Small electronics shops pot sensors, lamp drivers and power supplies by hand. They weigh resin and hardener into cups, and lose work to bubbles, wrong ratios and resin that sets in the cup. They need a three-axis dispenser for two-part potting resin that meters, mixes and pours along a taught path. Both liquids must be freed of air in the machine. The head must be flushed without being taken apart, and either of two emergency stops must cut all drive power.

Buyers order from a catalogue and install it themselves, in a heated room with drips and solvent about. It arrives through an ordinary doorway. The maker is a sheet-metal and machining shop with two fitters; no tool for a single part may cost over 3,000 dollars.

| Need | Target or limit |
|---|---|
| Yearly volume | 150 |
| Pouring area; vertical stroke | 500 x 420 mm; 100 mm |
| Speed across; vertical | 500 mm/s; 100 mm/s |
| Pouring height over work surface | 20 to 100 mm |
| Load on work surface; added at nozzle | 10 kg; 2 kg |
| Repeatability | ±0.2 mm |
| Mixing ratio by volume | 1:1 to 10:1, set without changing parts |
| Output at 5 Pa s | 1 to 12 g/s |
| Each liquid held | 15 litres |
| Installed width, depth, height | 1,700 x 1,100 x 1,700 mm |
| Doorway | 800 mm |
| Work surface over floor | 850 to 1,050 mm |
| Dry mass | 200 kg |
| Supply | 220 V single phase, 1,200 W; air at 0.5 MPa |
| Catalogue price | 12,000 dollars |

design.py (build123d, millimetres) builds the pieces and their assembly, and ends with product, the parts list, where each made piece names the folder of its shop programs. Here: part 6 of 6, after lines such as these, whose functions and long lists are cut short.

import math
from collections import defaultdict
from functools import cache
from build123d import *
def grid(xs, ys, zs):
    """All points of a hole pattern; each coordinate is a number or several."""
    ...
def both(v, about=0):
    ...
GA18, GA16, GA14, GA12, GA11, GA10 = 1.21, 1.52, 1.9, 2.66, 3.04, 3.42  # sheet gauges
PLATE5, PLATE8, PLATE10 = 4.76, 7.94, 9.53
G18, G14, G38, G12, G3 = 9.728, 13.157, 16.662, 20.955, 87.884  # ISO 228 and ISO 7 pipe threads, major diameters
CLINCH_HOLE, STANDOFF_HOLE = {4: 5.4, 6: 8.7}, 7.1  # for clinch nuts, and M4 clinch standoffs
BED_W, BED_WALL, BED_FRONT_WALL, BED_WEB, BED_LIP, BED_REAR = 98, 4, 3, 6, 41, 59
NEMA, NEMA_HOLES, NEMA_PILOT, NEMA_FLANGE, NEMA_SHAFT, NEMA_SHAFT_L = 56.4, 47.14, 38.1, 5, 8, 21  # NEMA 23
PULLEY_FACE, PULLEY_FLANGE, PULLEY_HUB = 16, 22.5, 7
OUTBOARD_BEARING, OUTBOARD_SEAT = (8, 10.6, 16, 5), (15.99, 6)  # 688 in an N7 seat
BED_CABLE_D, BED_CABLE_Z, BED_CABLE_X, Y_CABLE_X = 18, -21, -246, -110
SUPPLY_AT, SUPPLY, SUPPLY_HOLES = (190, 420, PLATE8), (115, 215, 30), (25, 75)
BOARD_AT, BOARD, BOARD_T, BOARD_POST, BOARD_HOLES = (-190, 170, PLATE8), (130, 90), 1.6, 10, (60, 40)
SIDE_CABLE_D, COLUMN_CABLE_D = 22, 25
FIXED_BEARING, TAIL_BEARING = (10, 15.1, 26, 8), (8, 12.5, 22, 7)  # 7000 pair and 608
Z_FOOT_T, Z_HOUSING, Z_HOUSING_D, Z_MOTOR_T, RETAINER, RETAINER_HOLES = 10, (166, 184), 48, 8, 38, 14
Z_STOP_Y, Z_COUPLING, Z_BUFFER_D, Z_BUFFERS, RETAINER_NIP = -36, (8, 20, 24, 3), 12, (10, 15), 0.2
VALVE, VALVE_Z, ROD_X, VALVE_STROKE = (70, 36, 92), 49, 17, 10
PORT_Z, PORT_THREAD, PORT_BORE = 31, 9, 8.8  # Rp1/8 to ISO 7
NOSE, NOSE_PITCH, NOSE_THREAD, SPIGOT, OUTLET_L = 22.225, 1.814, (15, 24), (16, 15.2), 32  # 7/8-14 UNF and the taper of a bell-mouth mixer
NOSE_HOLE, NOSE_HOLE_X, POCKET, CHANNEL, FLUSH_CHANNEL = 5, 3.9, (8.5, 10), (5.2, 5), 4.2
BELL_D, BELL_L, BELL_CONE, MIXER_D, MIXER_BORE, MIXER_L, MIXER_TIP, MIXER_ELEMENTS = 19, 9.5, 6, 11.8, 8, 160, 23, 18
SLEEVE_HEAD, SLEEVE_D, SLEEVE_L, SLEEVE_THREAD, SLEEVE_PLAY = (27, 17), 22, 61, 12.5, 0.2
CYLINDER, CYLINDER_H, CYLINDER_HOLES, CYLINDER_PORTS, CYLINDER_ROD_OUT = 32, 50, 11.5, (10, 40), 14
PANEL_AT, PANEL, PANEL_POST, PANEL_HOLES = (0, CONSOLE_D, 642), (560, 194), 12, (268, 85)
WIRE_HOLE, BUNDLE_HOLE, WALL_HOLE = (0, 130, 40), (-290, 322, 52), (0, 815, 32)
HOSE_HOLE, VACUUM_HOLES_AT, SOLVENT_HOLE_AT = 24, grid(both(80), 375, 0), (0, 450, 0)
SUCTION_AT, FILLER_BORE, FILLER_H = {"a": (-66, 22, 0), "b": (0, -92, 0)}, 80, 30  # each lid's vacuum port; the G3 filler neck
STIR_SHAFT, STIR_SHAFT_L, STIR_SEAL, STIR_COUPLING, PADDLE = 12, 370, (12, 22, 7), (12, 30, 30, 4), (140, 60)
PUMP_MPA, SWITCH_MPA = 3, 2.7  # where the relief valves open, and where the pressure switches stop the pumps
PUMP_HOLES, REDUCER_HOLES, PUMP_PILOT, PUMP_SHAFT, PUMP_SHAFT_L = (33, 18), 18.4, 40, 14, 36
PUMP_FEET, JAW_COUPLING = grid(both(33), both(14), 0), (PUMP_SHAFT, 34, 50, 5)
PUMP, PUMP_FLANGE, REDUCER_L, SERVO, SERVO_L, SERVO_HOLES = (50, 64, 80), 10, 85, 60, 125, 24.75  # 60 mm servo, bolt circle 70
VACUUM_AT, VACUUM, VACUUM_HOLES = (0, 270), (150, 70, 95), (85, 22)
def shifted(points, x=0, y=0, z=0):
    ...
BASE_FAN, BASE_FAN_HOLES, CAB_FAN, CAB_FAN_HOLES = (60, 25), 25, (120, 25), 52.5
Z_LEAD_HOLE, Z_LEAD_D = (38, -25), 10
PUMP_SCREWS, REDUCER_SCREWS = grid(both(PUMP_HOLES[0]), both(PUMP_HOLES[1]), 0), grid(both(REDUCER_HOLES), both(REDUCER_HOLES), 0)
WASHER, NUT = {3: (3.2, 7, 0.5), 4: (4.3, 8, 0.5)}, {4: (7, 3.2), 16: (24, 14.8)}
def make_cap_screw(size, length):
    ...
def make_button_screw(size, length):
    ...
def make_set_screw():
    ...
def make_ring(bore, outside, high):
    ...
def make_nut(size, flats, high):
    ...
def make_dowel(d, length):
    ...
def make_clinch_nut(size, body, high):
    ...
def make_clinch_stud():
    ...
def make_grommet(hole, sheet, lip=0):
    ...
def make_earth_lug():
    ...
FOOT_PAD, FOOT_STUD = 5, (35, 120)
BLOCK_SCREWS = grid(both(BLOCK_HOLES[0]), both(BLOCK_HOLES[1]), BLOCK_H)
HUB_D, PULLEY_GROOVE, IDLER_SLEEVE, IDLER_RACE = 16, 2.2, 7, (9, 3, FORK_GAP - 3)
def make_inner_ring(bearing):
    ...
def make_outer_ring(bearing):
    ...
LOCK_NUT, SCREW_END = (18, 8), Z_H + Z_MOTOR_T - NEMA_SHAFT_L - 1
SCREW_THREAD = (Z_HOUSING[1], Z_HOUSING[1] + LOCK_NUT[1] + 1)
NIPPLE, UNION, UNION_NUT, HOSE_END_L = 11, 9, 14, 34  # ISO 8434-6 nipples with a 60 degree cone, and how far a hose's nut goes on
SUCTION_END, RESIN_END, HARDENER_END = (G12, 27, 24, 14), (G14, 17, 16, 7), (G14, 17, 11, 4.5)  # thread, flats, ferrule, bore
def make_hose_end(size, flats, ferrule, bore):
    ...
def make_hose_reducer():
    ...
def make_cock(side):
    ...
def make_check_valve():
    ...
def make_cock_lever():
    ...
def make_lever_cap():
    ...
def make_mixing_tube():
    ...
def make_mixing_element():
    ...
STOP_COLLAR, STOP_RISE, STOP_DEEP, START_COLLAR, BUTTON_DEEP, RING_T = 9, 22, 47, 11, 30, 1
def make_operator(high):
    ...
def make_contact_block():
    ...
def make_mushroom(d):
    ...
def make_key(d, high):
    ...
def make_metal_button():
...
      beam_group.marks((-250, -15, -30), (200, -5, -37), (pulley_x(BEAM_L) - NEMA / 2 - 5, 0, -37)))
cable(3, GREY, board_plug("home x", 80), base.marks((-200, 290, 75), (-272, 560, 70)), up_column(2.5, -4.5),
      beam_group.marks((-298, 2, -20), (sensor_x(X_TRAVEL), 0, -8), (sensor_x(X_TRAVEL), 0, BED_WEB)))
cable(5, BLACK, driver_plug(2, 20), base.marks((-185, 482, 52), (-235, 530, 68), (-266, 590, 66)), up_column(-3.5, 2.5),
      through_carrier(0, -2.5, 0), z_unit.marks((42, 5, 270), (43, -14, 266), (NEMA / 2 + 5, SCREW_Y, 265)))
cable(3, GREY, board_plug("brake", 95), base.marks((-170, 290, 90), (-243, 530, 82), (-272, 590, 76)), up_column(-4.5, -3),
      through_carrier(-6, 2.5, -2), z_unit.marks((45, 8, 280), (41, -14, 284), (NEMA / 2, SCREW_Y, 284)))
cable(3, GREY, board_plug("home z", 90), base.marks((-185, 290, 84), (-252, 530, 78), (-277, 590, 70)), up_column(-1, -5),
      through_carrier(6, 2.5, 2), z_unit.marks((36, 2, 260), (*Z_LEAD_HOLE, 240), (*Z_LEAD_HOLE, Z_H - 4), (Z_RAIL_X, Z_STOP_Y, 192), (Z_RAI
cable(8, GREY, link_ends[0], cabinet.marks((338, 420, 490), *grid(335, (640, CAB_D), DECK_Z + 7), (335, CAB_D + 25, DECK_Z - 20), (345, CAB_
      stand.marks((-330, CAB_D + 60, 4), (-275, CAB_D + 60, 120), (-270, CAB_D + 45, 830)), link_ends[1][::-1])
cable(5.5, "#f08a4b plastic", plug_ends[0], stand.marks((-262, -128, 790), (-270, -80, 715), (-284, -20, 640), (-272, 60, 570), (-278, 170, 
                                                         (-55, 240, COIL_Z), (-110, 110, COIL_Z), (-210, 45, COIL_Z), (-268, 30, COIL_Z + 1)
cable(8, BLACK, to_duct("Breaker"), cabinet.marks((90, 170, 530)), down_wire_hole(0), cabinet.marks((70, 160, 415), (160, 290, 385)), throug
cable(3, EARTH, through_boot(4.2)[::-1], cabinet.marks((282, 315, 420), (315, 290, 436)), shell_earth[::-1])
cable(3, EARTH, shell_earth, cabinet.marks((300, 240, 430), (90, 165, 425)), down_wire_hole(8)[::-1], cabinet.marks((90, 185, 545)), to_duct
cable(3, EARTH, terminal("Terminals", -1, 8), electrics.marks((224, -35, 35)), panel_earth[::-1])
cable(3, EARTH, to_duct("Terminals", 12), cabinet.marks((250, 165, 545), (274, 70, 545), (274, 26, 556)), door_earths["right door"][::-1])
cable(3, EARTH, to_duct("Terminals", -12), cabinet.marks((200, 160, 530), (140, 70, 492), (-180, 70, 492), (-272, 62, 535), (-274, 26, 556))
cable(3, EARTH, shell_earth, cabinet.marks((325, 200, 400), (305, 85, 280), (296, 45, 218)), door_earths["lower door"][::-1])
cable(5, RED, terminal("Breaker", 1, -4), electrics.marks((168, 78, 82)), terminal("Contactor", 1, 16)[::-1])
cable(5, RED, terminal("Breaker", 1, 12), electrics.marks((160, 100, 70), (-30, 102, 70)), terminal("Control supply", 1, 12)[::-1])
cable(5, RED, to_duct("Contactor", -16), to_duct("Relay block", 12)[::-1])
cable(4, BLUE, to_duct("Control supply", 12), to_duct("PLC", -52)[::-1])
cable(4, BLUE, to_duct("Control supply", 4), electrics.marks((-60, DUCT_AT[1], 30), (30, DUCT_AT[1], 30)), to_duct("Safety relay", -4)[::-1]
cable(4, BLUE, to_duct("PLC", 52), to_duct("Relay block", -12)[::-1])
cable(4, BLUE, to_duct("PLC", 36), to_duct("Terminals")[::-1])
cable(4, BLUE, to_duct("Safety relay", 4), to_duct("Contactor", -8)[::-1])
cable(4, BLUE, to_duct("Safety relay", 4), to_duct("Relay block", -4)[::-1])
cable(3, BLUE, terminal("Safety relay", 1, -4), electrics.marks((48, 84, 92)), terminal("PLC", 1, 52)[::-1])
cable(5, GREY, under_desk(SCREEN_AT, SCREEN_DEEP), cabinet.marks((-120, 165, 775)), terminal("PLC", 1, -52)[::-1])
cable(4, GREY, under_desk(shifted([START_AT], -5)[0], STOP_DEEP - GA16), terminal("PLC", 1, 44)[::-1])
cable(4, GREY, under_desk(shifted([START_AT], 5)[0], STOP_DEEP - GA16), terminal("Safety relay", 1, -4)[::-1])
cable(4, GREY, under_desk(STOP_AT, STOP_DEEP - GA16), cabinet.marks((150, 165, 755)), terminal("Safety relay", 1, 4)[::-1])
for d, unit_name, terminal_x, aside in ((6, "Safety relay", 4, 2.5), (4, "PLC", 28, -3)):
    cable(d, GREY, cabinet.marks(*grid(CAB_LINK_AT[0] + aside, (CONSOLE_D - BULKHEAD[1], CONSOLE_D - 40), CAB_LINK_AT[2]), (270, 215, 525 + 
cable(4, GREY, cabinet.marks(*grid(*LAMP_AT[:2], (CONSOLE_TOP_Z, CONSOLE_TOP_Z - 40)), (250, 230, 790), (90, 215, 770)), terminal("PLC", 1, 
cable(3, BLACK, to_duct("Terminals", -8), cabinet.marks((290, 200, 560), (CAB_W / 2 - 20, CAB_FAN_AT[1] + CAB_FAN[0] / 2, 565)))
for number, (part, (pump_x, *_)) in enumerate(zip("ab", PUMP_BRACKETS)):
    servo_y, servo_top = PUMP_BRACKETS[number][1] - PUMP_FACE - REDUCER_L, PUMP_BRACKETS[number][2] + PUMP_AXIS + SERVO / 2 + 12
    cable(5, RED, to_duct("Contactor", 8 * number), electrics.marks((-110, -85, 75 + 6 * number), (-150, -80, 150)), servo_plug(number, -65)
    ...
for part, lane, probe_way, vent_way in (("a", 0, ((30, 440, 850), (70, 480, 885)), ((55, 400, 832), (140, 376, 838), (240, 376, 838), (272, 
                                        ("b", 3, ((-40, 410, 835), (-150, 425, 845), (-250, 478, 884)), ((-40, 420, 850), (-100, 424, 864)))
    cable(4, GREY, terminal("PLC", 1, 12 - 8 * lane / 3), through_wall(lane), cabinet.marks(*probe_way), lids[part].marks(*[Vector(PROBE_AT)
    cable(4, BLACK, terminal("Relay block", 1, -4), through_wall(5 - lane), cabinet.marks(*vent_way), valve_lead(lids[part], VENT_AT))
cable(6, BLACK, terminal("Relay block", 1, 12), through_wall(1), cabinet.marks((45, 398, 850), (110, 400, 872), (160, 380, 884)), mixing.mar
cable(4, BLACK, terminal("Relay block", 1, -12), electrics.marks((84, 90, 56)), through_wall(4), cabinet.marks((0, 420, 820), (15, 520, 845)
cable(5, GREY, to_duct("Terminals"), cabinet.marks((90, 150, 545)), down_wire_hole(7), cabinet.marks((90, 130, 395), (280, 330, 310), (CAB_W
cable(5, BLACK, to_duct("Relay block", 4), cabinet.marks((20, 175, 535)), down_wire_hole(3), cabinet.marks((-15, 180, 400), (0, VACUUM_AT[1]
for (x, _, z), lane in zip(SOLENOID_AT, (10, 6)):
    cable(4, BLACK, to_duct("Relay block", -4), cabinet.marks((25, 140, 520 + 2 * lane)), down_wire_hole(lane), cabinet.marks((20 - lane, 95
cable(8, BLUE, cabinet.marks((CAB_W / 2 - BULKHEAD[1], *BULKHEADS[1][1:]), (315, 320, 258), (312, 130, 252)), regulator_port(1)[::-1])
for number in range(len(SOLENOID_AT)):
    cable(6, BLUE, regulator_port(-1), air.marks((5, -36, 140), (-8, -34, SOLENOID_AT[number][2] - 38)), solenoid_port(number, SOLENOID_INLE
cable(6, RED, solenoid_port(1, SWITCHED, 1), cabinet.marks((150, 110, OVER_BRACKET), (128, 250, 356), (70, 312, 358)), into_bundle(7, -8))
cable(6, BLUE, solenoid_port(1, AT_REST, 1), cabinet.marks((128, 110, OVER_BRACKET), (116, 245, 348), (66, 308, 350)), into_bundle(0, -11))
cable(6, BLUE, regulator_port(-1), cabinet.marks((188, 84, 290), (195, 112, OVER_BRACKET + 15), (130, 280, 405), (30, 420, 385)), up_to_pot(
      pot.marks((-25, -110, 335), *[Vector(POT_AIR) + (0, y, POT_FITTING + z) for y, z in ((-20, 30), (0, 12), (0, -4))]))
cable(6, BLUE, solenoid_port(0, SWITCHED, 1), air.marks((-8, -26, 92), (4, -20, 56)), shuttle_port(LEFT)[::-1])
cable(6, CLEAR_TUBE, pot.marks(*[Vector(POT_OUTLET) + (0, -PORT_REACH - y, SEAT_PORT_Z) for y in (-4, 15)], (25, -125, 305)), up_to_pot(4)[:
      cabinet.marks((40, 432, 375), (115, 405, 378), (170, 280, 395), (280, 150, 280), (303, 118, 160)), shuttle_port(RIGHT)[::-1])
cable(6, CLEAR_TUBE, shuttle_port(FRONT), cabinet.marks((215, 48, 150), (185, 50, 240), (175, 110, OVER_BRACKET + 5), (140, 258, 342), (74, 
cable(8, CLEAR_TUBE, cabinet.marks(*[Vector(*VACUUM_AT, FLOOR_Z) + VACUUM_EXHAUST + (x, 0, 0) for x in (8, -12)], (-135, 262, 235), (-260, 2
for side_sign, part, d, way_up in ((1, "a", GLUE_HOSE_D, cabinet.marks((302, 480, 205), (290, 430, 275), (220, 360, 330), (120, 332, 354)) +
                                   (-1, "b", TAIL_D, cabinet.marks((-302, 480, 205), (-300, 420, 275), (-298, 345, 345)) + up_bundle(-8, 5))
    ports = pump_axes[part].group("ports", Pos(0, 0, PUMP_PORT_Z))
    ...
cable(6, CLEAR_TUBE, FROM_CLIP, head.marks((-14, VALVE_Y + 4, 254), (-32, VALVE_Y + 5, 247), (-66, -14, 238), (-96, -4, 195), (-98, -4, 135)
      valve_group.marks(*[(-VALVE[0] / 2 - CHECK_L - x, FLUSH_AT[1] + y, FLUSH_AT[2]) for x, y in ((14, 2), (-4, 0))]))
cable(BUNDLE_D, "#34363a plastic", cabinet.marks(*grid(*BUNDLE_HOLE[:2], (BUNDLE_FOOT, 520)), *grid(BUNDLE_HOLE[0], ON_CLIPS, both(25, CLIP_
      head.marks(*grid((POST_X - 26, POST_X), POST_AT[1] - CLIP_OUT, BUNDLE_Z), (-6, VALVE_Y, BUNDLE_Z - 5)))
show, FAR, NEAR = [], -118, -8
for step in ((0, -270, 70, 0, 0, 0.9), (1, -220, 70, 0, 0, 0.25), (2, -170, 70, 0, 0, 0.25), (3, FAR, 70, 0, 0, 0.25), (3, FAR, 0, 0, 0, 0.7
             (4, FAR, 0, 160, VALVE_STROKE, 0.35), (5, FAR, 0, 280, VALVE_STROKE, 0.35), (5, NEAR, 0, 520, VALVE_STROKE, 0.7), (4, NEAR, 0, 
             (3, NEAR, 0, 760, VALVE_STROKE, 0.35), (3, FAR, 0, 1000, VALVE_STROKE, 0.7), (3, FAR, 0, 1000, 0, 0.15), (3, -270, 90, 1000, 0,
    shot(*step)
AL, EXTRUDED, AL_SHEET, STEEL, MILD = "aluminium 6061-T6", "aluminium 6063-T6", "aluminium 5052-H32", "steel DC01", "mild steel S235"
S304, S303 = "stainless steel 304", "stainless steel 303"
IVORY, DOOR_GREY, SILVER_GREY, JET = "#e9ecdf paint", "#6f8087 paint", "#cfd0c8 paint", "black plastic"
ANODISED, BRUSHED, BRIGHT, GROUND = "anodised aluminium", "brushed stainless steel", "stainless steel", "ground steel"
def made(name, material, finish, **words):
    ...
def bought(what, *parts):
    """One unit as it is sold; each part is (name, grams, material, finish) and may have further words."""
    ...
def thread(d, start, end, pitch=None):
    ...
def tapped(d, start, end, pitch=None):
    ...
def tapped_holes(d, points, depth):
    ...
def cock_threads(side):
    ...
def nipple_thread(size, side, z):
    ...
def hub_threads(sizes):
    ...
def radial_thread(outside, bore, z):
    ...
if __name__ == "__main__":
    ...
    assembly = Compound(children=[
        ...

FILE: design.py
        *[place * make_cock_lever() for place in places["Left cock lever"]],  # Left cock lever
        *[place * make_lever_cap() for place in places["Left cock cap"]],  # Left cock cap
        *[place * make_cock(1) for place in places["Right cock"]],  # Right cock
        *[place * make_cock_lever() for place in places["Right cock lever"]],  # Right cock lever
        *[place * make_lever_cap() for place in places["Right cock cap"]],  # Right cock cap
        *[place * make_check_valve() for place in places["Flush valve"]],  # Flush valve
        *[place * make_hose_end(*SUCTION_END) for place in places["Suction hose end"]],  # Suction hose end
        *[place * make_hose_end(*RESIN_END) for place in places["Resin hose end"]],  # Resin hose end
        *[place * make_hose_end(*HARDENER_END) for place in places["Hardener hose end"]],  # Hardener hose end
        *[place * make_hose_reducer() for place in places["Hose reducer"]],  # Hose reducer
        *[place * make_mixing_tube() for place in places["Mixing tube"]],  # Mixing tube
        *[place * make_mixing_element() for place in places["Mixing element"]],  # Mixing element
        *[place * make_metal_button() for place in places["Gantry button"]],  # Gantry button
        *[place * make_nut(19, 22, 3) for place in places["Button nut"]],  # Button nut
        *[place * make_ring(22.3, 45, RING_T) for place in places["Stop ring"]],  # Stop ring
        *[place * make_operator(STOP_COLLAR) for place in places["Gantry stop collar"]],  # Gantry stop collar
        *[place * make_mushroom(30) for place in places["Gantry stop head"]],  # Gantry stop head
        *[place * make_ring(22, 29, 6) for place in places["Gantry stop nut"]],  # Gantry stop nut
        *[place * make_contact_block() for place in places["Gantry stop contacts"]],  # Gantry stop contacts
        *[place * make_operator(STOP_COLLAR) for place in places["Cabinet stop collar"]],  # Cabinet stop collar
        *[place * make_mushroom(40) for place in places["Cabinet stop head"]],  # Cabinet stop head
        *[place * make_ring(22, 29, 6) for place in places["Cabinet stop nut"]],  # Cabinet stop nut
        *[place * make_contact_block() for place in places["Cabinet stop contacts"]],  # Cabinet stop contacts
        *[place * make_operator(START_COLLAR) for place in places["Start button collar"]],  # Start button collar
        *[place * make_key(24, 2) for place in places["Start button key"]],  # Start button key
        *[place * make_ring(22, 29, 6) for place in places["Start button nut"]],  # Start button nut
        *[place * make_contact_block() for place in places["Start button contacts"]],  # Start button contacts
        *[place * make_rocker_case() for place in places["Mains switch"]],  # Mains switch
        *[place * make_rocker() for place in places["Mains rocker"]],  # Mains rocker
        *[place * make_usb_socket() for place in places["USB socket"]],  # USB socket
        *[place * make_indicator() for place in places["Power lamp"]],  # Power lamp
        *[place * make_dsub_socket() for place in places["Pendant socket"]],  # Pendant socket
        *[place * make_dsub_plug() for place in places["Pendant plug"]],  # Pendant plug
        *[place * make_pendant() for place in places["Pendant"]],  # Pendant
        *[place * make_mains_inlet() for place in places["Mains inlet"]],  # Mains inlet
        *[place * make_switched_inlet() for place in places["Switched inlet"]],  # Switched inlet
        *[place * make_inlet_boot() for place in places["Inlet boot"]],  # Inlet boot
        *[place * make_bulkhead(12.5) for place in places["Link socket"]],  # Link socket
        *[place * make_link_plug() for place in places["Link plug"]],  # Link plug
        *[place * make_bulkhead(12.5) for place in places["Pedal socket"]],  # Pedal socket
        *[place * make_bulkhead(8) for place in places["Air inlet"]],  # Air inlet
        *[place * make_bulkhead(8) for place in places["Exhaust port"]],  # Exhaust port
        *[place * make_nut(16, 19, 3) for place in places["Bulkhead nut"]],  # Bulkhead nut
        *[place * make_fan(*BASE_FAN, BASE_FAN_HOLES) for place in places["Base fan"]],  # Base fan
        *[place * make_impeller(*BASE_FAN) for place in places["Base impeller"]],  # Base impeller
        *[place * make_fan(*CAB_FAN, CAB_FAN_HOLES) for place in places["Cabinet fan"]],  # Cabinet fan
        *[place * make_impeller(*CAB_FAN) for place in places["Cabinet impeller"]],  # Cabinet impeller
        *[place * make_power_supply() for place in places["Gantry supply"]],  # Gantry supply
        *[place * make_stepper_driver() for place in places["Stepper driver"]],  # Stepper driver
        *[place * make_stop_relay() for place in places["Stop relay"]],  # Stop relay
        *[place * make_touchscreen() for place in places["Touchscreen"]],  # Touchscreen
        *[place * make_screen_glass() for place in places["Screen glass"]],  # Screen glass
        *[place * make_screen_clamp() for place in places["Screen clamp"]],  # Screen clamp
        *[place * make_lamp_stem() for place in places["Lamp stem"]],  # Lamp stem
        *[place * make_lamp_body() for place in places["Lamp body"]],  # Lamp body
        *[place * make_lamp_lens() for place in places["Lamp lens"]],  # Lamp lens
        *[place * make_nut(20, 24, 5) for place in places["Lamp nut"]],  # Lamp nut
        *[place * make_servo_drive() for place in places["Servo drive"]],  # Servo drive
        *[place * make_din_rail() for place in places["DIN rail"]],  # DIN rail
        *[place * make_duct() for place in places["Wire duct"]],  # Wire duct
        *[place * make_din_unit("Control supply") for place in places["Control supply"]],  # Control supply
        *[place * make_din_unit("PLC") for place in places["PLC"]],  # PLC
        *[place * make_din_unit("Safety relay") for place in places["Safety relay"]],  # Safety relay
        *[place * make_din_unit("Relay block") for place in places["Relay block"]],  # Relay block
        *[place * make_din_unit("Contactor") for place in places["Contactor"]],  # Contactor
        *[place * make_din_unit("Breaker") for place in places["Breaker"]],  # Breaker
        *[place * make_din_unit("Terminals") for place in places["Terminals"]],  # Terminals
        *[place * make_grommet(WIRE_HOLE[2], GA12) for place in places["Wire grommet"]],  # Wire grommet
        *[place * make_grommet(BUNDLE_HOLE[2], GA12) for place in places["Bundle grommet"]],  # Bundle grommet
        *[place * make_grommet(BUNDLE_HOLE[2], GA12, 0.6) for place in places["Guide bush"]],  # Guide bush
        *[place * make_grommet(HOSE_HOLE, GA12) for place in places["Hose grommet"]],  # Hose grommet
        *[place * make_grommet(WALL_HOLE[2], GA16) for place in places["Wall grommet"]],  # Wall grommet
        *[place * make_grommet(SIDE_CABLE_D, PLATE10) for place in places["Side grommet"]],  # Side grommet

        *[place * make_grommet(BED_CABLE_D, BED_WALL) for place in places["Bed grommet"]],  # Bed grommet
        *[place * make_grommet(Z_LEAD_D, Z_MOTOR_T) for place in places["Lead grommet"]],  # Lead grommet
        *[place * make_earth_lug() for place in places["Earth lug"]],  # Earth lug
        *[place * make_ring(*WASHER[4]) for place in places["Lock washer"]],  # Lock washer
        *[place * make_vacuum_trap() for place in places["Vacuum trap"]],  # Vacuum trap
        *[place * make_solenoid_valve() for place in places["Solenoid valve"]],  # Solenoid valve
        *[place * make_plug(6, 10, 8, 10) for place in places["Port plug"]],  # Port plug
        *[place * make_shuttle_valve() for place in places["Shuttle valve"]],  # Shuttle valve
        *[place * make_regulator() for place in places["Regulator"]],  # Regulator
        *[place * make_solvent_pot() for place in places["Solvent pot"]],  # Solvent pot
        *[place * make_solvent_valve() for place in places["Solvent valve"]],  # Solvent valve
        *[place * make_vacuum_pump() for place in places["Vacuum pump"]],  # Vacuum pump
        *[place * make_gear_pump() for place in places["Gear pump"]],  # Gear pump
        *[place * make_rotor(PUMP_SHAFT, PUMP_SHAFT_L, PUMP_GEAR) for place in places["Pump shaft"]],  # Pump shaft
        *[place * make_pressure_switch() for place in places["Pressure switch"]],  # Pressure switch
        *[place * make_reducer() for place in places["Reducer"]],  # Reducer
        *[place * make_reducer_input() for place in places["Reducer input"]],  # Reducer input
        *[place * make_reducer_output() for place in places["Reducer output"]],  # Reducer output
        *[place * make_servo() for place in places["Servo"]],  # Servo
        *[place * make_rotor(PUMP_SHAFT, SERVO_SHAFT, SERVO_ROTOR) for place in places["Servo shaft"]],  # Servo shaft
        *[place * make_stirrer_motor() for place in places["Stirrer motor"]],  # Stirrer motor
        *[place * make_rotor(STIR_SHAFT, STIRRER_SHAFT, STIRRER_GEAR) for place in places["Stirrer motor shaft"]],  # Stirrer motor shaft
        *[place * make_tank_valve() for place in places["Tank valve"]],  # Tank valve
        *[place * make_strainer() for place in places["Strainer"]],  # Strainer
        *[place * make_filler_neck() for place in places["Filler neck"]],  # Filler neck
        *[place * make_filler_cap() for place in places["Filler cap"]],  # Filler cap
        *[place * make_level_probe() for place in places["Level probe"]],  # Level probe
        *[place * make_hose_tail() for place in places["Hose tail"]],  # Hose tail
        *[place * make_elbow_tail() for place in places["Elbow tail"]],  # Elbow tail
        *[place * make_gauge() for place in places["Vacuum gauge"]],  # Vacuum gauge
        *[place * make_vent_valve() for place in places["Vent valve"]],  # Vent valve
        *[place * make_drier() for place in places["Drier"]],  # Drier
        *[place * make_button_screw(4, 8) for place in places["Black screw M4x8"]],  # Black screw M4x8
        *[place * make_set_screw() for place in places["Set screw M4x4"]],  # Set screw M4x4
        *[place * make_ring(*WASHER[3]) for place in places["Washer M3"]],  # Washer M3
        *[place * make_nut(4, *NUT[4]) for place in places["Nut M4"]],  # Nut M4
        *[place * make_nut(16, *NUT[16]) for place in places["Nut M16"]],  # Nut M16
        *[place * make_dowel(4, 16) for place in places["Dowel 4x16"]],  # Dowel 4x16
        *[place * make_dowel(4, 12) for place in places["Dowel 4x12"]],  # Dowel 4x12
        *[place * make_dowel(3, 12) for place in places["Dowel 3x12"]],  # Dowel 3x12
        *[place * make_dowel(3, 24) for place in places["Dowel 3x24"]],  # Dowel 3x24
        *[place * make_clinch_nut(4, 7.9, 2) for place in places["Clinch nut M4"]],  # Clinch nut M4
        *[place * make_clinch_nut(6, 11, 4) for place in places["Clinch nut M6"]],  # Clinch nut M6
        *[place * make_clinch_stud() for place in places["Clinch stud"]],  # Clinch stud
        *[place * make_ring(4, STANDOFF_HOLE, PANEL_POST) for place in places["Plate standoff"]],  # Plate standoff
        *[place * make_inner_ring(OUTBOARD_BEARING) for place in places["Outboard bearing inner"]],  # Outboard bearing inner
        *[place * make_outer_ring(OUTBOARD_BEARING) for place in places["Outboard bearing outer"]],  # Outboard bearing outer
        *[place * make_inner_ring(TAIL_BEARING) for place in places["Tail bearing inner"]],  # Tail bearing inner
        *[place * make_outer_ring(TAIL_BEARING) for place in places["Tail bearing outer"]],  # Tail bearing outer
        *[place * make_cap_screw(3, 8) for place in places["Cap screw M3x8"]],  # Cap screw M3x8
        *[place * make_cap_screw(3, 10) for place in places["Cap screw M3x10"]],  # Cap screw M3x10
        *[place * make_cap_screw(3, 12) for place in places["Cap screw M3x12"]],  # Cap screw M3x12
        *[place * make_cap_screw(3, 22) for place in places["Cap screw M3x22"]],  # Cap screw M3x22
        *[place * make_cap_screw(3, 25) for place in places["Cap screw M3x25"]],  # Cap screw M3x25
        *[place * make_cap_screw(3, 40) for place in places["Cap screw M3x40"]],  # Cap screw M3x40
        *[place * make_cap_screw(4, 12) for place in places["Cap screw M4x12"]],  # Cap screw M4x12
        *[place * make_cap_screw(4, 14) for place in places["Cap screw M4x14"]],  # Cap screw M4x14
        *[place * make_cap_screw(4, 16) for place in places["Cap screw M4x16"]],  # Cap screw M4x16
        *[place * make_cap_screw(4, 25) for place in places["Cap screw M4x25"]],  # Cap screw M4x25
        *[place * make_cap_screw(4, 35) for place in places["Cap screw M4x35"]],  # Cap screw M4x35
        *[place * make_cap_screw(4, 40) for place in places["Cap screw M4x40"]],  # Cap screw M4x40
        *[place * make_cap_screw(4, 60) for place in places["Cap screw M4x60"]],  # Cap screw M4x60
        *[place * make_cap_screw(5, 12) for place in places["Cap screw M5x12"]],  # Cap screw M5x12
        *[place * make_cap_screw(5, 16) for place in places["Cap screw M5x16"]],  # Cap screw M5x16
        *[place * make_cap_screw(5, 20) for place in places["Cap screw M5x20"]],  # Cap screw M5x20
        *[place * make_cap_screw(5, 40) for place in places["Cap screw M5x40"]],  # Cap screw M5x40
        *[place * make_cap_screw(6, 8) for place in places["Cap screw M6x8"]],  # Cap screw M6x8
        *[place * make_cap_screw(6, 12) for place in places["Cap screw M6x12"]],  # Cap screw M6x12
        *[place * make_cap_screw(6, 16) for place in places["Cap screw M6x16"]],  # Cap screw M6x16
        *[place * make_cap_screw(6, 30) for place in places["Cap screw M6x30"]],  # Cap screw M6x30
        *[place * make_cap_screw(6, 35) for place in places["Cap screw M6x35"]],  # Cap screw M6x35
        *[place * make_cap_screw(6, 65) for place in places["Cap screw M6x65"]],  # Cap screw M6x65
        *[place * make_button_screw(3, 6) for place in places["Button screw M3x6"]],  # Button screw M3x6
        *[place * make_button_screw(3, 8) for place in places["Button screw M3x8"]],  # Button screw M3x8
        *[place * make_button_screw(4, 6) for place in places["Button screw M4x6"]],  # Button screw M4x6
        *[place * make_button_screw(4, 8) for place in places["Button screw M4x8"]],  # Button screw M4x8
        *[place * make_button_screw(4, 10) for place in places["Button screw M4x10"]],  # Button screw M4x10
    ])

    product = {
        "name": "Split two-part potting machine with three-axis gantry",
        "yearly": 150,
        "pieces": {
            **made("Stand top", S304, BRUSHED),
            **made("Stand rail", S304, BRUSHED),
            **made("Leg", S304, BRUSHED),
            **made("Shelf", S304, BRUSHED),
            **made("Base plate", AL, ANODISED),
            **made("Left side", AL, SILVER_GREY),
            **made("Right side", AL, SILVER_GREY),
            **made("Fascia", EXTRUDED, SILVER_GREY),
            **made("Top cover", STEEL, SILVER_GREY),
            **made("Base back", STEEL, SILVER_GREY),
            **made("Cover strip", AL_SHEET, SILVER_GREY),
            **made("Motion board", "FR4", "green plastic"),
            **made("Y bed", EXTRUDED, ANODISED),
            **made("Bed end", AL, ANODISED),
            **made("Y saddle", AL, ANODISED),
            **made("Table", AL, ANODISED),
            **made("Carrier plate", AL, ANODISED),
            **made("Idler fork", AL, ANODISED),
            **made("Pulley bridge", AL, ANODISED),
            **made("Idler axle", S303, BRIGHT),
            **made("Buffer pin", "steel C45", "blackened steel"),
            **made("Toothed jaw", AL, ANODISED),
            **made("Plain jaw", AL, ANODISED),
            **made("Column", EXTRUDED, SILVER_GREY),
            **made("Beam", EXTRUDED, SILVER_GREY),
            **made("Beam cover", EXTRUDED, SILVER_GREY),
            **made("Beam back", STEEL, SILVER_GREY),
            **made("Left end block", AL, SILVER_GREY),
            **made("Right end block", AL, SILVER_GREY),
            **made("X saddle", AL, ANODISED),
            **made("Z plate", AL, ANODISED),
            **made("Z foot", AL, ANODISED),
            **made("Z housing", AL, ANODISED),
            **made("Bearing retainer", S304, BRIGHT),
            **made("Z motor plate", AL, ANODISED),
            **made("Z slide", AL, ANODISED),
            **made("Z cover", STEEL, SILVER_GREY),
            **made("Carrier bracket", STEEL, SILVER_GREY),
            **made("Valve plate", AL, ANODISED),
            **made("Valve block", AL, "#2d4f96 anodised aluminium"),
            **made("Lantern", S303, BRIGHT),
            **made("Backing ring", S303, BRIGHT),
            **made("Valve rod", S303, BRIGHT),

            **made("Outlet gasket", "rubber EPDM", BLACK),
            **made("Outlet", AL, ANODISED, threads=[thread(NOSE, -NOSE_THREAD[1], -NOSE_THREAD[0], NOSE_PITCH)]),
            **made("Mixer nut", AL, ANODISED, threads=[tapped(NOSE, 0, -SLEEVE_THREAD, NOSE_PITCH)]),
            **made("Floor", STEEL, IVORY),
            **made("Foot pad", MILD, IVORY),
            **made("Post", MILD, IVORY),
            **made("Side rail", MILD, IVORY),
            **made("Cross rail", MILD, IVORY),
            **made("Lower shell", STEEL, IVORY),
            **made("Rear panel", STEEL, IVORY),
            **made("Deck", STEEL, IVORY),
            **made("Console shell", STEEL, IVORY),
            **made("Console top", STEEL, IVORY),
            **made("Conduit guide", STEEL, IVORY),
            **made("Key plate", STEEL, "#c3c9c4 paint"),
            **made("Sill", STEEL, IVORY),
            **made("Magnet tab", STEEL, IVORY),
            **made("Guard tab", STEEL, IVORY),
            **made("Guard", "galvanised steel DX51D", "zinc steel"),
            **made("Upper door", STEEL, DOOR_GREY),
            **made("Lower door", STEEL, DOOR_GREY),
            **made("Door stay", S304, BRIGHT),
            **made("Stay tab", STEEL, DOOR_GREY),
            **made("Stay bracket", STEEL, IVORY),
            **made("Electrical plate", "galvanised steel DX51D", "zinc steel"),
            **made("Drip tray", S304, BRUSHED),
            **made("Tray end", S304, BRUSHED),
            **made("Air bracket", STEEL, IVORY),
            **made("Pump bracket", MILD, IVORY),
            **made("Tank shell", S304, BRUSHED),
            **made("Tank bottom", S304, BRUSHED),
            **made("Outlet boss", S304, BRUSHED),
            **made("Tank flange", S304, BRUSHED),
            **made("Tank collar", S304, BRUSHED),
            **made("Lid gasket", "rubber EPDM", BLACK),
            **made("Resin lid", S304, BRUSHED),
            **made("Hardener lid", S304, BRUSHED),
            **made("Stirrer pad", S304, BRUSHED),
            **made("Stirrer housing", AL, ANODISED),
            **made("Stirrer shaft", S304, BRIGHT),
            **made("Paddle", S304, BRUSHED),
            **bought("angular contact ball bearing 7000, 10 x 26 x 8", ("Thrust bearing inner", 6, "steel", GROUND), ("Thrust bearing outer", 13, "steel", GROUND)),
            **bought("shoulder screw 5 x 6, M4, 12.9", ("Pivot screw", 3.5, "steel", "blackened steel", {"threads": [thread(4, 0, -8)]})),
            **bought("nylon spacer 5.3 x 10 x 2.8", ("Door spacer", 0.2, "PA6", "white plastic")),
            **bought("hexagon standoff M3 x 10, male and female", ("Board standoff", 2, "brass", "brass", {"threads": [thread(3, 0, -6), tapped(3, BOARD_POST, 2.5)]})),
            **bought("D-sub jack post M3 x 5", ("Jack post", 0.8, "brass", "chrome", {"threads": [thread(3, 0, -5)]})),
            **bought("P-clip 34 mm, band 20", ("Hose clip", 40, "steel", "zinc steel")),
            **bought("cable tie 4.8 x 200", ("Cable tie", 1.2, "PA6", "white plastic", {"flexible": True})),
            **bought("stainless spacer sleeve 6.6 x 14 x 20", ("Tray bush", 19, S304, BRIGHT)),
            **bought("tube end plug for square tube 31.75 x 1.5", ("Tube plug", 6, "HDPE", JET)),
            **bought("rubber foot 30 x 33 with M8 stud", ("Gantry foot", 36, "rubber", BLACK, {"threads": [thread(8, 0, 10)]})),
            **bought("levelling foot M16, base 80",
                     ("Levelling foot", 480, "steel", "chrome", {"threads": [thread(16, FOOT_STUD[1], FOOT_STUD[0])]}),
                     ("Foot sole", 26, "rubber", "#7a2230 rubber")),
            **bought("swivel castor 50 with plate, 75 kg", ("Castor fork", 160, "steel", "zinc steel"), ("Castor wheel", 40, "PA6", JET)),
            **bought("recessed snap-in door pull 108", ("Door pull", 16, "ABS", "#cdd3d4 plastic")),
            **bought("pot magnet 16 x 20, tapped M4", ("Door magnet", 29, "steel", "zinc steel", {"threads": [tapped(4, 0, 7)]})),
            **bought("miniature profile rail 15 with carriages, cut to length",
                     ("X rail", 695, "steel", GROUND),
                     ("Y rail", 610, "steel", GROUND),
                     ("Z rail", 161, "steel", GROUND),
                     ("Rail block", 59, "steel", GROUND, {"threads": tapped_holes(3, BLOCK_SCREWS, -4)})),
            **bought("polyurethane rubber bush 6 x 16 x 8, 90 Shore A", ("Buffer", 1.7, "rubber PU", BLACK)),
            **bought("rubber buffer 12 x 10 with M4 stud", ("Lower buffer", 2.4, "rubber", BLACK, {"threads": [thread(4, 0, -8)]})),
            **bought("rubber buffer 12 x 15 with M4 stud", ("Upper buffer", 3, "rubber", BLACK, {"threads": [thread(4, 0, -8)]})),
            **bought("steel hexagon standoff M4 x 13, male and female", ("Stop post", 4, "steel", "zinc steel", {"threads": [thread(4, 0, -6)]})),
            **bought("NEMA stepper motor 23, 56 x 56, D shaft 8 x 35, 1.2 N m, 2.8 A",
                     ("Axis motor", 550, "laminated steel", "black paint"),
                     ("Axis motor shaft", 155, "steel", GROUND)),
            **bought("NEMA stepper motor 23, 56 x 45, D shaft 8, 0.7 N m, 2 A, with 24 V power-off brake",
                     ("Z motor", 660, "laminated steel", "black paint"),
                     ("Z motor shaft", 140, "steel", GROUND)),
            **bought("timing pulley HTD 3M, 20 teeth, 15 mm belt, bore 8",
                     ("Pulley", 12, "aluminium", ANODISED, {"threads": radial_thread(HUB_D, NEMA_SHAFT, PULLEY_HUB / 2)})),
            **bought("toothed idler pulley HTD 3M, 20 teeth, 15 mm belt, with two ball bearings, bore 5",
                     ("Idler", 12, "aluminium", ANODISED),
                     ("Idler bearing inner", 5, "steel", GROUND)),
            **bought("timing belt HTD 3M, 15 wide, 1260 long, 420 teeth", ("X belt", 41, "rubber", BLACK, {"flexible": True})),
            **bought("timing belt HTD 3M, 15 wide, 1092 long, 364 teeth", ("Y belt", 36, "rubber", BLACK, {"flexible": True})),
            **bought("slotted optical sensor 5 mm, 24 V, with lead", ("Home sensor", 1.5, "PBT", JET)),
            **bought("ball screw and nut 12 x 5, thread 158 long",
                     ("Ball screw", 165, "steel", GROUND, {"threads": [thread(10, *SCREW_THREAD[::-1], 1)]}),
                     ("Ball nut", 110, "steel", GROUND)),
            **bought("self-locking bearing nut M10 x 1", ("Lock nut", 8, "steel", "blackened steel", {"threads": [tapped(10, 0, LOCK_NUT[1], 1)]})),
            **bought("disc coupling 20 x 24, clamping hubs, bores 8", ("Z coupling", 15, "aluminium", ANODISED, {"threads": hub_threads(Z_COUPLING)})),
            **bought("jaw coupling 34 x 50, clamping hubs, bores 14", ("Jaw coupling", 90, "aluminium", ANODISED, {"threads": hub_threads(JAW_COUPLING)})),
            **bought("rigid clamping coupling 30 x 30, bores 12", ("Stirrer coupling", 115, "stainless steel", BRIGHT, {"threads": hub_threads(STIR_COUPLING)})),
            **bought("cable carrier 16 x 25, pitch 31, radius 58, with end brackets",
                     ("Carrier run", 38, "PA6", "#34363a plastic"),
                     ("Carrier link", 4.5, "PA6", "#34363a plastic"),
                     ("Carrier end", 5, "PA6", "#34363a plastic")),
            **bought("compact air cylinder, bore 20, adjustable stroke set to 10, 0.5 MPa",
                     ("Valve cylinder", 105, "aluminium", ANODISED, {"threads": [{**tapped(5, 0, 0), "from": [0, -CYLINDER / 2, z], "to": [0, 5 - CYLINDER / 2, z]} for z in CYLINDER_PORTS]}),
                     ("Valve piston", 85, "stainless steel", BRIGHT, {"threads": [tapped(4, -CYLINDER_ROD_OUT, 10 - CYLINDER_ROD_OUT)]})),
            **bought("push-in elbow M5 for 6 mm tube", ("Air elbow", 4, "PBT", "white plastic", {"threads": [thread(5, 0, -4)]})),
            **bought("rod seal 6 x 12 x 4, PTFE jacket on an FKM core", ("Rod seal", 0.7, "rubber FKM", BLACK)),
            **bought("rod seal 6 x 10 x 4, PTFE jacket on an FKM core", ("Upper rod seal", 0.5, "rubber FKM", BLACK)),
            **bought("rotary shaft seal 12 x 22 x 7, FKM, pressure type, 0.5 MPa", ("Shaft seal", 3, "rubber FKM", BLACK)),
            **bought("flat seal 32 x 44 x 2, EPDM", ("Stirrer gasket", 1.8, "rubber EPDM", BLACK)),
            **bought("ribbed rubber plug for a 30 mm hole", ("Window plug", 10, "rubber", BLACK)),
            **bought("three-way ball cock R1/8 with thread sealant, G1/4 hose nipple, bore 6, 4 MPa, left hand",
                     ("Left cock", 95, "stainless steel", BRIGHT, {"threads": cock_threads(-1)}),
                     ("Left cock lever", 6, "PA6", JET),
                     ("Left cock cap", 1.4, "PA6", "#c9c53a plastic")),
            **bought("three-way ball cock R1/8 with thread sealant, G1/4 hose nipple, bore 6, 4 MPa, right hand",
                     ("Right cock", 95, "stainless steel", BRIGHT, {"threads": cock_threads(1)}),
                     ("Right cock lever", 6, "PA6", JET),
                     ("Right cock cap", 1.4, "PA6", "#c9c53a plastic")),
            **bought("check valve M5 with sealing ring, push-in 6 mm, stainless, 4 MPa", ("Flush valve", 10, "stainless steel", BRIGHT, {"threads": [thread(5, 0, -4)]})),
            **bought("crimped hose end with G1/2 swivel nut, for 16 mm suction hose", ("Suction hose end", 75, "stainless steel", BRIGHT, {"threads": [tapped(G12, 0, UNION)]})),
            **bought("crimped hose end with G1/4 swivel nut, for 10 mm PTFE hose", ("Resin hose end", 38, "stainless steel", BRIGHT, {"threads": [tapped(G14, 0, UNION)]})),
            **bought("crimped hose end with G1/4 swivel nut, for 6 mm PTFE hose", ("Hardener hose end", 28, "stainless steel", BRIGHT, {"threads": [tapped(G14, 0, UNION)]})),
            **bought("crimped reducing splice, for 10 mm to 6 mm PTFE hose", ("Hose reducer", 30, "stainless steel", BRIGHT)),
            **bought(f"static mixer, bore 8, 18 elements, {PUMP_MPA} MPa, bell mouth for a 7/8-14 nut", ("Mixing tube", 8, "PP", "clear"), ("Mixing element", 2, "acetal", "#8a6a62 plastic")),
            **bought("metal panel push button 19 mm, 1 NO, 24 V",
                     ("Gantry button", 20, "stainless steel", "chrome", {"threads": [thread(19, 0, -14, 1)]}),
                     ("Button nut", 3, "brass", "chrome", {"threads": [tapped(19, 0, 3, 1)]})),
            **bought("legend ring for an emergency stop, 22 x 45", ("Stop ring", 1.3, "ABS", "#f2c928 plastic")),
            **bought("latching emergency stop switch, 22 mm hole, mushroom 30, two NC contacts, 250 V 6 A",
                     ("Gantry stop collar", 16, "PA6", "#f2c928 plastic", {"threads": [thread(22, 0, -14, 1.5)]}),
                     ("Gantry stop head", 10, "PA6", "#c8243c plastic"),
                     ("Gantry stop nut", 2, "PA6", GREY, {"threads": [tapped(22, 0, 6, 1.5)]}),
                     ("Gantry stop contacts", 24, "PA6", GREY)),
            **bought("latching emergency stop switch, 22 mm hole, mushroom 40, two NC contacts, 250 V 6 A",
                     ("Cabinet stop collar", 16, "PA6", "chrome", {"threads": [thread(22, 0, -14, 1.5)]}),
                     ("Cabinet stop head", 14, "PA6", "#e5414a plastic"),
                     ("Cabinet stop nut", 2, "PA6", GREY, {"threads": [tapped(22, 0, 6, 1.5)]}),
                     ("Cabinet stop contacts", 24, "PA6", GREY)),
            **bought("push button 22 mm, flush green key, 2 NO",
                     ("Start button collar", 16, "PA6", "chrome", {"threads": [thread(22, 0, -14, 1.5)]}),
                     ("Start button key", 1, "PA6", "#129a62 plastic"),
                     ("Start button nut", 2, "PA6", GREY, {"threads": [tapped(22, 0, 6, 1.5)]}),
                     ("Start button contacts", 24, "PA6", GREY)),
            **bought("lit rocker switch, two poles, 250 V 16 A, snap-in", ("Mains switch", 12, "PA6", JET), ("Mains rocker", 1, "PC", "#7d2438 plastic")),
            **bought("USB-A panel socket, snap-in", ("USB socket", 3, "PA6", JET)),
            **bought("LED indicator 4 mm, 24 V, snap-in", ("Power lamp", 0.3, "PA6", JET)),
            **bought("D-sub panel socket DE-9", ("Pendant socket", 7, "PBT", "chrome")),
            **bought("moulded D-sub cable plug DE-9", ("Pendant plug", 18, "PVC", "#f5a04a plastic")),
            **bought("teach pendant with display and keys, 5 V 1 W", ("Pendant", 260, "ABS", "#77787b plastic")),
            **bought("IEC appliance inlet C14, 250 V 10 A, with fuse, snap-in", ("Mains inlet", 20, "PA6", JET)),
            **bought("IEC appliance inlet C14, 250 V 10 A, with fuse and two-pole mains switch, snap-in", ("Switched inlet", 32, "PA6", JET)),
            **bought("insulating boot for a switched IEC inlet", ("Inlet boot", 12, "rubber", BLACK)),
            **bought("circular panel connector M16, 12 poles, keyed", ("Link socket", 16, "zinc", "chrome", {"threads": [thread(16, 0, -BULKHEAD[1], 1), thread(16, BULKHEAD[2], 3, 1)]})),
            **bought("circular cable plug M16, 12 poles, keyed, with cable clamp", ("Link plug", 35, "zinc", "chrome", {"threads": [tapped(16, LINK_PLUG_NUT, BULKHEAD[2], 1)]})),
            **bought("circular connector GX16, 6 poles", ("Pedal socket", 15, "zinc", "chrome", {"threads": [thread(16, 0, -BULKHEAD[1], 1)]})),
            **bought("bulkhead push-in fitting M16 for 8 mm tube",
                     *[(name, 26, "brass", "chrome", {"threads": [thread(16, 0, -BULKHEAD[1], 1)]}) for name in ("Air inlet", "Exhaust port")]),
            **bought("panel nut M16 x 1", ("Bulkhead nut", 2.7, "brass", "chrome", {"threads": [tapped(16, 0, 3, 1)]})),
            **bought("fan 60 x 25, 24 V 2 W",
                     ("Base fan", 40, "PBT", JET, {"threads": tapped_holes(4, grid(both(BASE_FAN_HOLES), both(BASE_FAN_HOLES), 0), BASE_FAN[1])}),
                     ("Base impeller", 16, "PBT", JET)),
            **bought("fan 120 x 25, 24 V 4 W",
                     ("Cabinet fan", 110, "PBT", JET, {"threads": tapped_holes(4, grid(both(CAB_FAN_HOLES), both(CAB_FAN_HOLES), 0), CAB_FAN[1])}),
                     ("Cabinet impeller", 50, "PBT", JET)),
            **bought("enclosed power supply 220 V to 24 V, 350 W",
                     ("Gantry supply", 760, "aluminium", "zinc steel", {"threads": tapped_holes(4, grid(both(SUPPLY_HOLES[0]), both(SUPPLY_HOLES[1]), 0), 5)})),
            **bought("microstepping driver 24 V, 4.2 A", ("Stepper driver", 260, "aluminium", "black paint")),
            **bought("mini contactor 24 V coil, three NO poles 20 A and an NC mirror contact, flange mount", ("Stop relay", 150, "PA6", JET)),
            **bought("HMI display module 7 inch with touch, 24 V 7 W",
                     ("Touchscreen", 620, "ABS", "#2e3138 plastic"),
                     ("Screen glass", 35, "glass", "#4d5560 plastic"),
                     ("Screen clamp", 5, "steel", "zinc steel")),
            **bought("three-colour LED signal lamp 45 mm with buzzer, 24 V 3 W",
                     ("Lamp stem", 45, "aluminium", "chrome", {"threads": [thread(20, 0, -14, 1.5)]}),
                     ("Lamp body", 70, "ABS", "#f3eed8 plastic"),
                     ("Lamp lens", 27, "PC", "#e6e3dc plastic"),
                     ("Lamp nut", 2, "aluminium", "chrome", {"threads": [tapped(20, 0, 5, 1.5)]})),
            **bought("servo drive 220 V, 400 W", ("Servo drive", 900, "PC-ABS", "dark grey plastic")),
            **bought("top-hat rail 35 x 7.5, 390 long", ("DIN rail", 132, "steel", "zinc steel")),
            **bought("slotted wire duct 30 x 40, 360 long", ("Wire duct", 64, "PVC", GREY)),
            **bought("rail power supply 220 V to 24 V, 120 W", ("Control supply", 600, "aluminium", "zinc steel")),
            **bought("PLC 24 V, 16 inputs, 16 outputs, two pulse axes", ("PLC", 520, "PC-ABS", "dark grey plastic")),
            **bought("safety relay 24 V, two channels, monitored start, three NO outputs 6 A, one NC", ("Safety relay", 190, "PA6", "#f2c928 plastic")),
            **bought("relay block, six slim relays, 24 V coils, 250 V 6 A", ("Relay block", 155, "PA6", "#2f7fb5 plastic")),
            **bought("contactor 24 V coil, 250 V 12 A, with an NC mirror contact", ("Contactor", 340, "PA6", "white plastic")),
            **bought("leakage breaker 250 V 10 A, 30 mA", ("Breaker", 210, "PA6", "white plastic")),
            **bought("rail terminal blocks with earth terminal", ("Terminals", 60, "PA6", GREY)),
            **bought("rubber grommet for a 40 mm hole", ("Wire grommet", 4.5, "rubber", BLACK)),
            **bought("rubber grommet for a 52 mm hole", ("Bundle grommet", 6, "rubber", BLACK)),
            **bought("nylon snap bush for a 52 mm hole", ("Guide bush", 5, "PA6", JET)),
            **bought("rubber grommet for a 24 mm hole, 3 mm panel", ("Hose grommet", 2.5, "rubber", BLACK)),
            **bought("rubber grommet for a 32 mm hole, 1.5 mm panel", ("Wall grommet", 3, "rubber", BLACK)),
            **bought("rubber grommet for a 22 mm hole, 10 mm panel", ("Side grommet", 3.5, "rubber", BLACK)),
            **bought("rubber grommet for an 18 mm hole, 4 mm panel", ("Bed grommet", 1.7, "rubber", BLACK)),
            **bought("rubber grommet for a 10 mm hole, 8 mm panel", ("Lead grommet", 1.2, "rubber", BLACK)),
            **bought("crimp earth lug, ring M4, 2.5 mm2", ("Earth lug", 0.8, "copper", "tin")),
            **bought("serrated lock washer M4, DIN 6798 A", ("Lock washer", 0.2, "steel", "zinc steel")),
            **bought("vacuum liquid trap G1/4 with float and clear bowl", ("Vacuum trap", 95, "PC", "clear", {"threads": [thread(G14, 0, -9)]})),
            **bought("solenoid valve 5/2, 24 V 2.5 W, with push-in fittings", ("Solenoid valve", 160, "aluminium", ANODISED)),
            **bought("push-in plug 6 mm", ("Port plug", 0.9, "PBT", "white plastic")),
            **bought("shuttle valve with push-in fittings 6 mm, stainless, EPDM seals", ("Shuttle valve", 70, "stainless steel", BRIGHT)),
            **bought("filter regulator G1/4 with gauge and bracket, 1 MPa", ("Regulator", 320, "aluminium", "dark grey paint")),
            **bought("solvent pressure pot 5 L, 0.6 MPa, with dip tube, air cock, check valve and relief valve",
                     ("Solvent pot", 3900, S304, BRUSHED, {"threads": tapped_holes(G18, [POT_OUTLET], -PORT_THREAD)})),
            **bought("solenoid valve 2/2, shut without current, R1/8, stainless, PTFE seat, potted coil 24 V 5 W", ("Solvent valve", 210, "stainless steel", BRIGHT, {"threads": [thread(G18, 0, -SEAT_THREAD)]})),
            **bought("twin-head diaphragm vacuum pump 220 V 90 W",
                     ("Vacuum pump", 2400, "aluminium", "black paint", {"threads": tapped_holes(G14, grid(both(VACUUM_PORT), 0, VACUUM[2]), -12)})),
            **bought(f"metering gear pump 6 cc, {PUMP_MPA} MPa, stainless, with relief valve and hose nipples G1/2 and G1/4",
                     ("Gear pump", 1950, "stainless steel", BRIGHT, {"threads": [nipple_thread(G12, -1, PUMP_PORT_Z), nipple_thread(G14, 1, PUMP_PORT_Z), tapped(G14, PUMP_END, PUMP_END + 12)]}),
                     ("Pump shaft", 250, "steel", GROUND)),
            **bought(f"pressure switch G1/4 with bonded seal, flush diaphragm, opens at {SWITCH_MPA} MPa, 24 V", ("Pressure switch", 110, "stainless steel", BRIGHT, {"threads": [thread(G14, 0, -10)]})),
            **bought("planetary reducer 60, 10 to 1, 40 N m",
                     ("Reducer", 720, "aluminium", "black paint", {"threads": tapped_holes(5, REDUCER_SCREWS, -10) + tapped_holes(5, shifted(SERVO_SCREWS, z=-REDUCER_L), 12)}),
                     ("Reducer input", 100, "steel", GROUND, {"threads": radial_thread(INPUT_SLEEVE[0], PUMP_SHAFT, INPUT_SCREW_Z)}),
                     ("Reducer output", 330, "steel", GROUND)),
            **bought("AC servo motor 60, 220 V 400 W, 1.27 N m, with encoder", ("Servo", 950, "aluminium", "black paint"), ("Servo shaft", 400, "steel", GROUND)),
            **bought("brushless gear motor 90 with driver, 24 V 30 W, 60 rpm, 3 N m",
                     ("Stirrer motor", 2000, "aluminium", "#2c3638 paint"),
                     ("Stirrer motor shaft", 330, "steel", GROUND)),
            **bought("ball valve R1/2 with thread sealant, full bore",
                     ("Tank valve", 240, "stainless steel", BRIGHT, {"threads": [thread(G12, 0, TAP_THREAD), tapped(G12, -TAP_L, TAP_THREAD + 2 - TAP_L)]})),
            **bought("angle strainer R1/2 with thread sealant and G1/2 hose nipple",
                     ("Strainer", 390, "stainless steel", BRIGHT, {"threads": [thread(G12, 0, TAP_THREAD), nipple_thread(G12, -1, STRAINER_PORT[2])]})),
            **bought("weld nipple G3, 30 long", ("Filler neck", 245, S304, BRUSHED, {"threads": [thread(G3, FILLER_H, FILLER_H - FILLER_THREAD - 2)]})),
            **bought("screw cap G3 with FKM seal, vacuum tight", ("Filler cap", 60, "PP", JET, {"threads": [tapped(G3, -FILLER_THREAD, 0)]})),
            **bought("capacitive level probe M12 x 1 with bonded seal, 340 long, 24 V", ("Level probe", 170, "stainless steel", BRIGHT, {"threads": [thread(12, 0, -12)]})),
            **bought("hose tail G3/8 with bonded seal, for 12 mm hose", ("Hose tail", 42, "stainless steel", BRIGHT, {"threads": [thread(G38, 0, -9)]})),
            **bought("swivel elbow hose tail G3/8 with bonded seal, for 12 mm hose", ("Elbow tail", 60, "stainless steel", BRIGHT, {"threads": [thread(G38, 0, -9)]})),
            **bought("vacuum gauge 40, G1/4 with bonded seal, -1 to 0 bar", ("Vacuum gauge", 80, "stainless steel", BRIGHT, {"threads": [thread(G14, 0, -SEAT_THREAD)]})),
            **bought("solenoid valve 2/2 for vacuum, open without current, R1/4, 24 V 5 W",
                     ("Vent valve", 210, "stainless steel", BRIGHT, {"threads": [thread(G14, 0, -SEAT_THREAD), {**tapped(G14, 0, 0), "from": [0, SEAT_BODY[0] / 2, SEAT_PORT_Z], "to": [0, 4, SEAT_PORT_Z]}]})),
            **bought("silica gel breather R1/4", ("Drier", 55, "PC", "clear", {"threads": [thread(G14, 0, -SEAT_THREAD)]})),
            "Black screw M4x8": {"bought": "ISO7380 M4x8", "finish": "blackened steel"},
            "Set screw M4x4": {"bought": "ISO4026 M4x4"},
            "Washer M3": {"bought": "ISO7089 M3"},
            "Nut M4": {"bought": "ISO4032 M4"},
            "Nut M16": {"bought": "ISO4032 M16"},
            "Dowel 4x16": {"bought": "ISO2338 4x16"},
            "Dowel 4x12": {"bought": "ISO2338 4x12"},
            "Dowel 3x12": {"bought": "ISO2338 3x12"},
            "Dowel 3x24": {"bought": "ISO2338 3x24"},
            "Clinch nut M4": {"bought": "CLINCH M4"},
            "Clinch nut M6": {"bought": "CLINCH M6"},
            "Clinch stud": {"bought": "STUD M4x8"},
            "Plate standoff": {"bought": "STANDOFF M4x12"},
            "Outboard bearing inner": {"bought": "BEARING 688"},
            "Outboard bearing outer": {"bought": "BEARING 688"},
            "Tail bearing inner": {"bought": "BEARING 608"},
            "Tail bearing outer": {"bought": "BEARING 608"},

            **{name: {"bought": name.replace("Cap screw", "ISO4762").replace("Button screw", "ISO7380")} for name in places if name.startswith(("Cap screw", "Button screw"))},
        },
        "bodies": bodies, "joins": joins, "joints": joints, "stops": stops, "loops": loops, "couples": couples, "drives": drives,
        "tools": [{"on": mixer, "at": valve_group.point((0, 0, MIXER_TOP - MIXER_L)), "payload_kg": 2}, {"on": carrier_plate, "at": y_table.point((0, 0, PLATE10 + PLATE8)), "payload_kg": 10}],
        # Electrics. Each unit takes 220 V 50 Hz through a fused inlet and a two-pole switch, 1,200 W in all. Earth goes to a stud on its metalwork and
        #   on each door; the screwed covers are earthed by their screws, whose seats are left bare. A boot covers the cabinet inlet's terminals, and
        #   the screwed guard all else that carries 220 V in the console.
        # Cabinet, 220 V 10 A: leakage breaker, then the contactor, which feeds both servo drives (400 W each; a power and an encoder cable to each
        #   pump motor) and, through a relay of the relay block, the vacuum pump (90 W).
        # Cabinet, 24 V 5 A from the control supply: safety relay, PLC, touchscreen, two level probes, two pressure switches, pedal, lamp and fan; through
        #   the safety relay and the relay block the stirrer (30 W), the dispense and purge solenoids, the solvent valve and the two vent valves.
        # Gantry, 24 V 14.6 A from its own supply behind the rocker: the motion board (1 A), the fan, and through the stop relay the three stepper
        #   drivers (2.8 A a phase for X and Y, 2 A for Z) and the Z brake. The stop relay's poles are the drivers' feed, the brake's feed and a status
        #   input of the board, which also reads three home sensors and three buttons, and switches the brake's return. The USB socket is a service port.
        # Stop circuit, all on the cabinet's 24 V: each of the safety relay's two channels runs through one NC contact of each stop button. Its three
        #   outputs feed the contactor's coil, the stop relay's coil and the relay block, so either button cuts every drive, drops the Z brake in, shuts
        #   the dispense and solvent valves and vents the tanks; its NC output tells the PLC. One contact of the start button resets it, in series with the
        #   mirror contacts of contactor and stop relay; the other goes to the PLC.
        # The link is a 12-core cable with a plug at each end, between the fixed backs of the two units: 4 cores to the gantry's stop button, 2 to the stop
        #   relay's coil, 2 to its mirror contact, and dispense, ready, fault and their common to optocouplers on the board.
        # Degassing: the PLC shuts the vent valves and runs the vacuum pump, whose exhaust leaves the cabinet. The gear pumps run only with the vents open,
        #   when the tanks draw their air through the driers. Flushing: with both rods shut, solvent and then air enter below the seats.
        "cables": cables,
        "order": machine.steps,
        "show": show,
        "carries": [{"on": [carrier_plate], "newtons": 100}],
        "spec": {
            "grams": 179500,
            "volts": 220, "watts": 1200,
            "flows": [{"of": medium, "bar": 10 * PUMP_MPA, "in": valve_group.point((side * (VALVE[0] / 2 - 10), 0, PORT_Z)), "out": valve_group.point((side * NOSE_HOLE_X, 0, NOSE_END + 1)),
                       "open": {joint: VALVE_STROKE}, "shut": {joint: 0}, "bore": 2} for medium, side, joint in (("resin", 1, "valve a"), ("hardener", -1, "valve b"))],
        },
    }
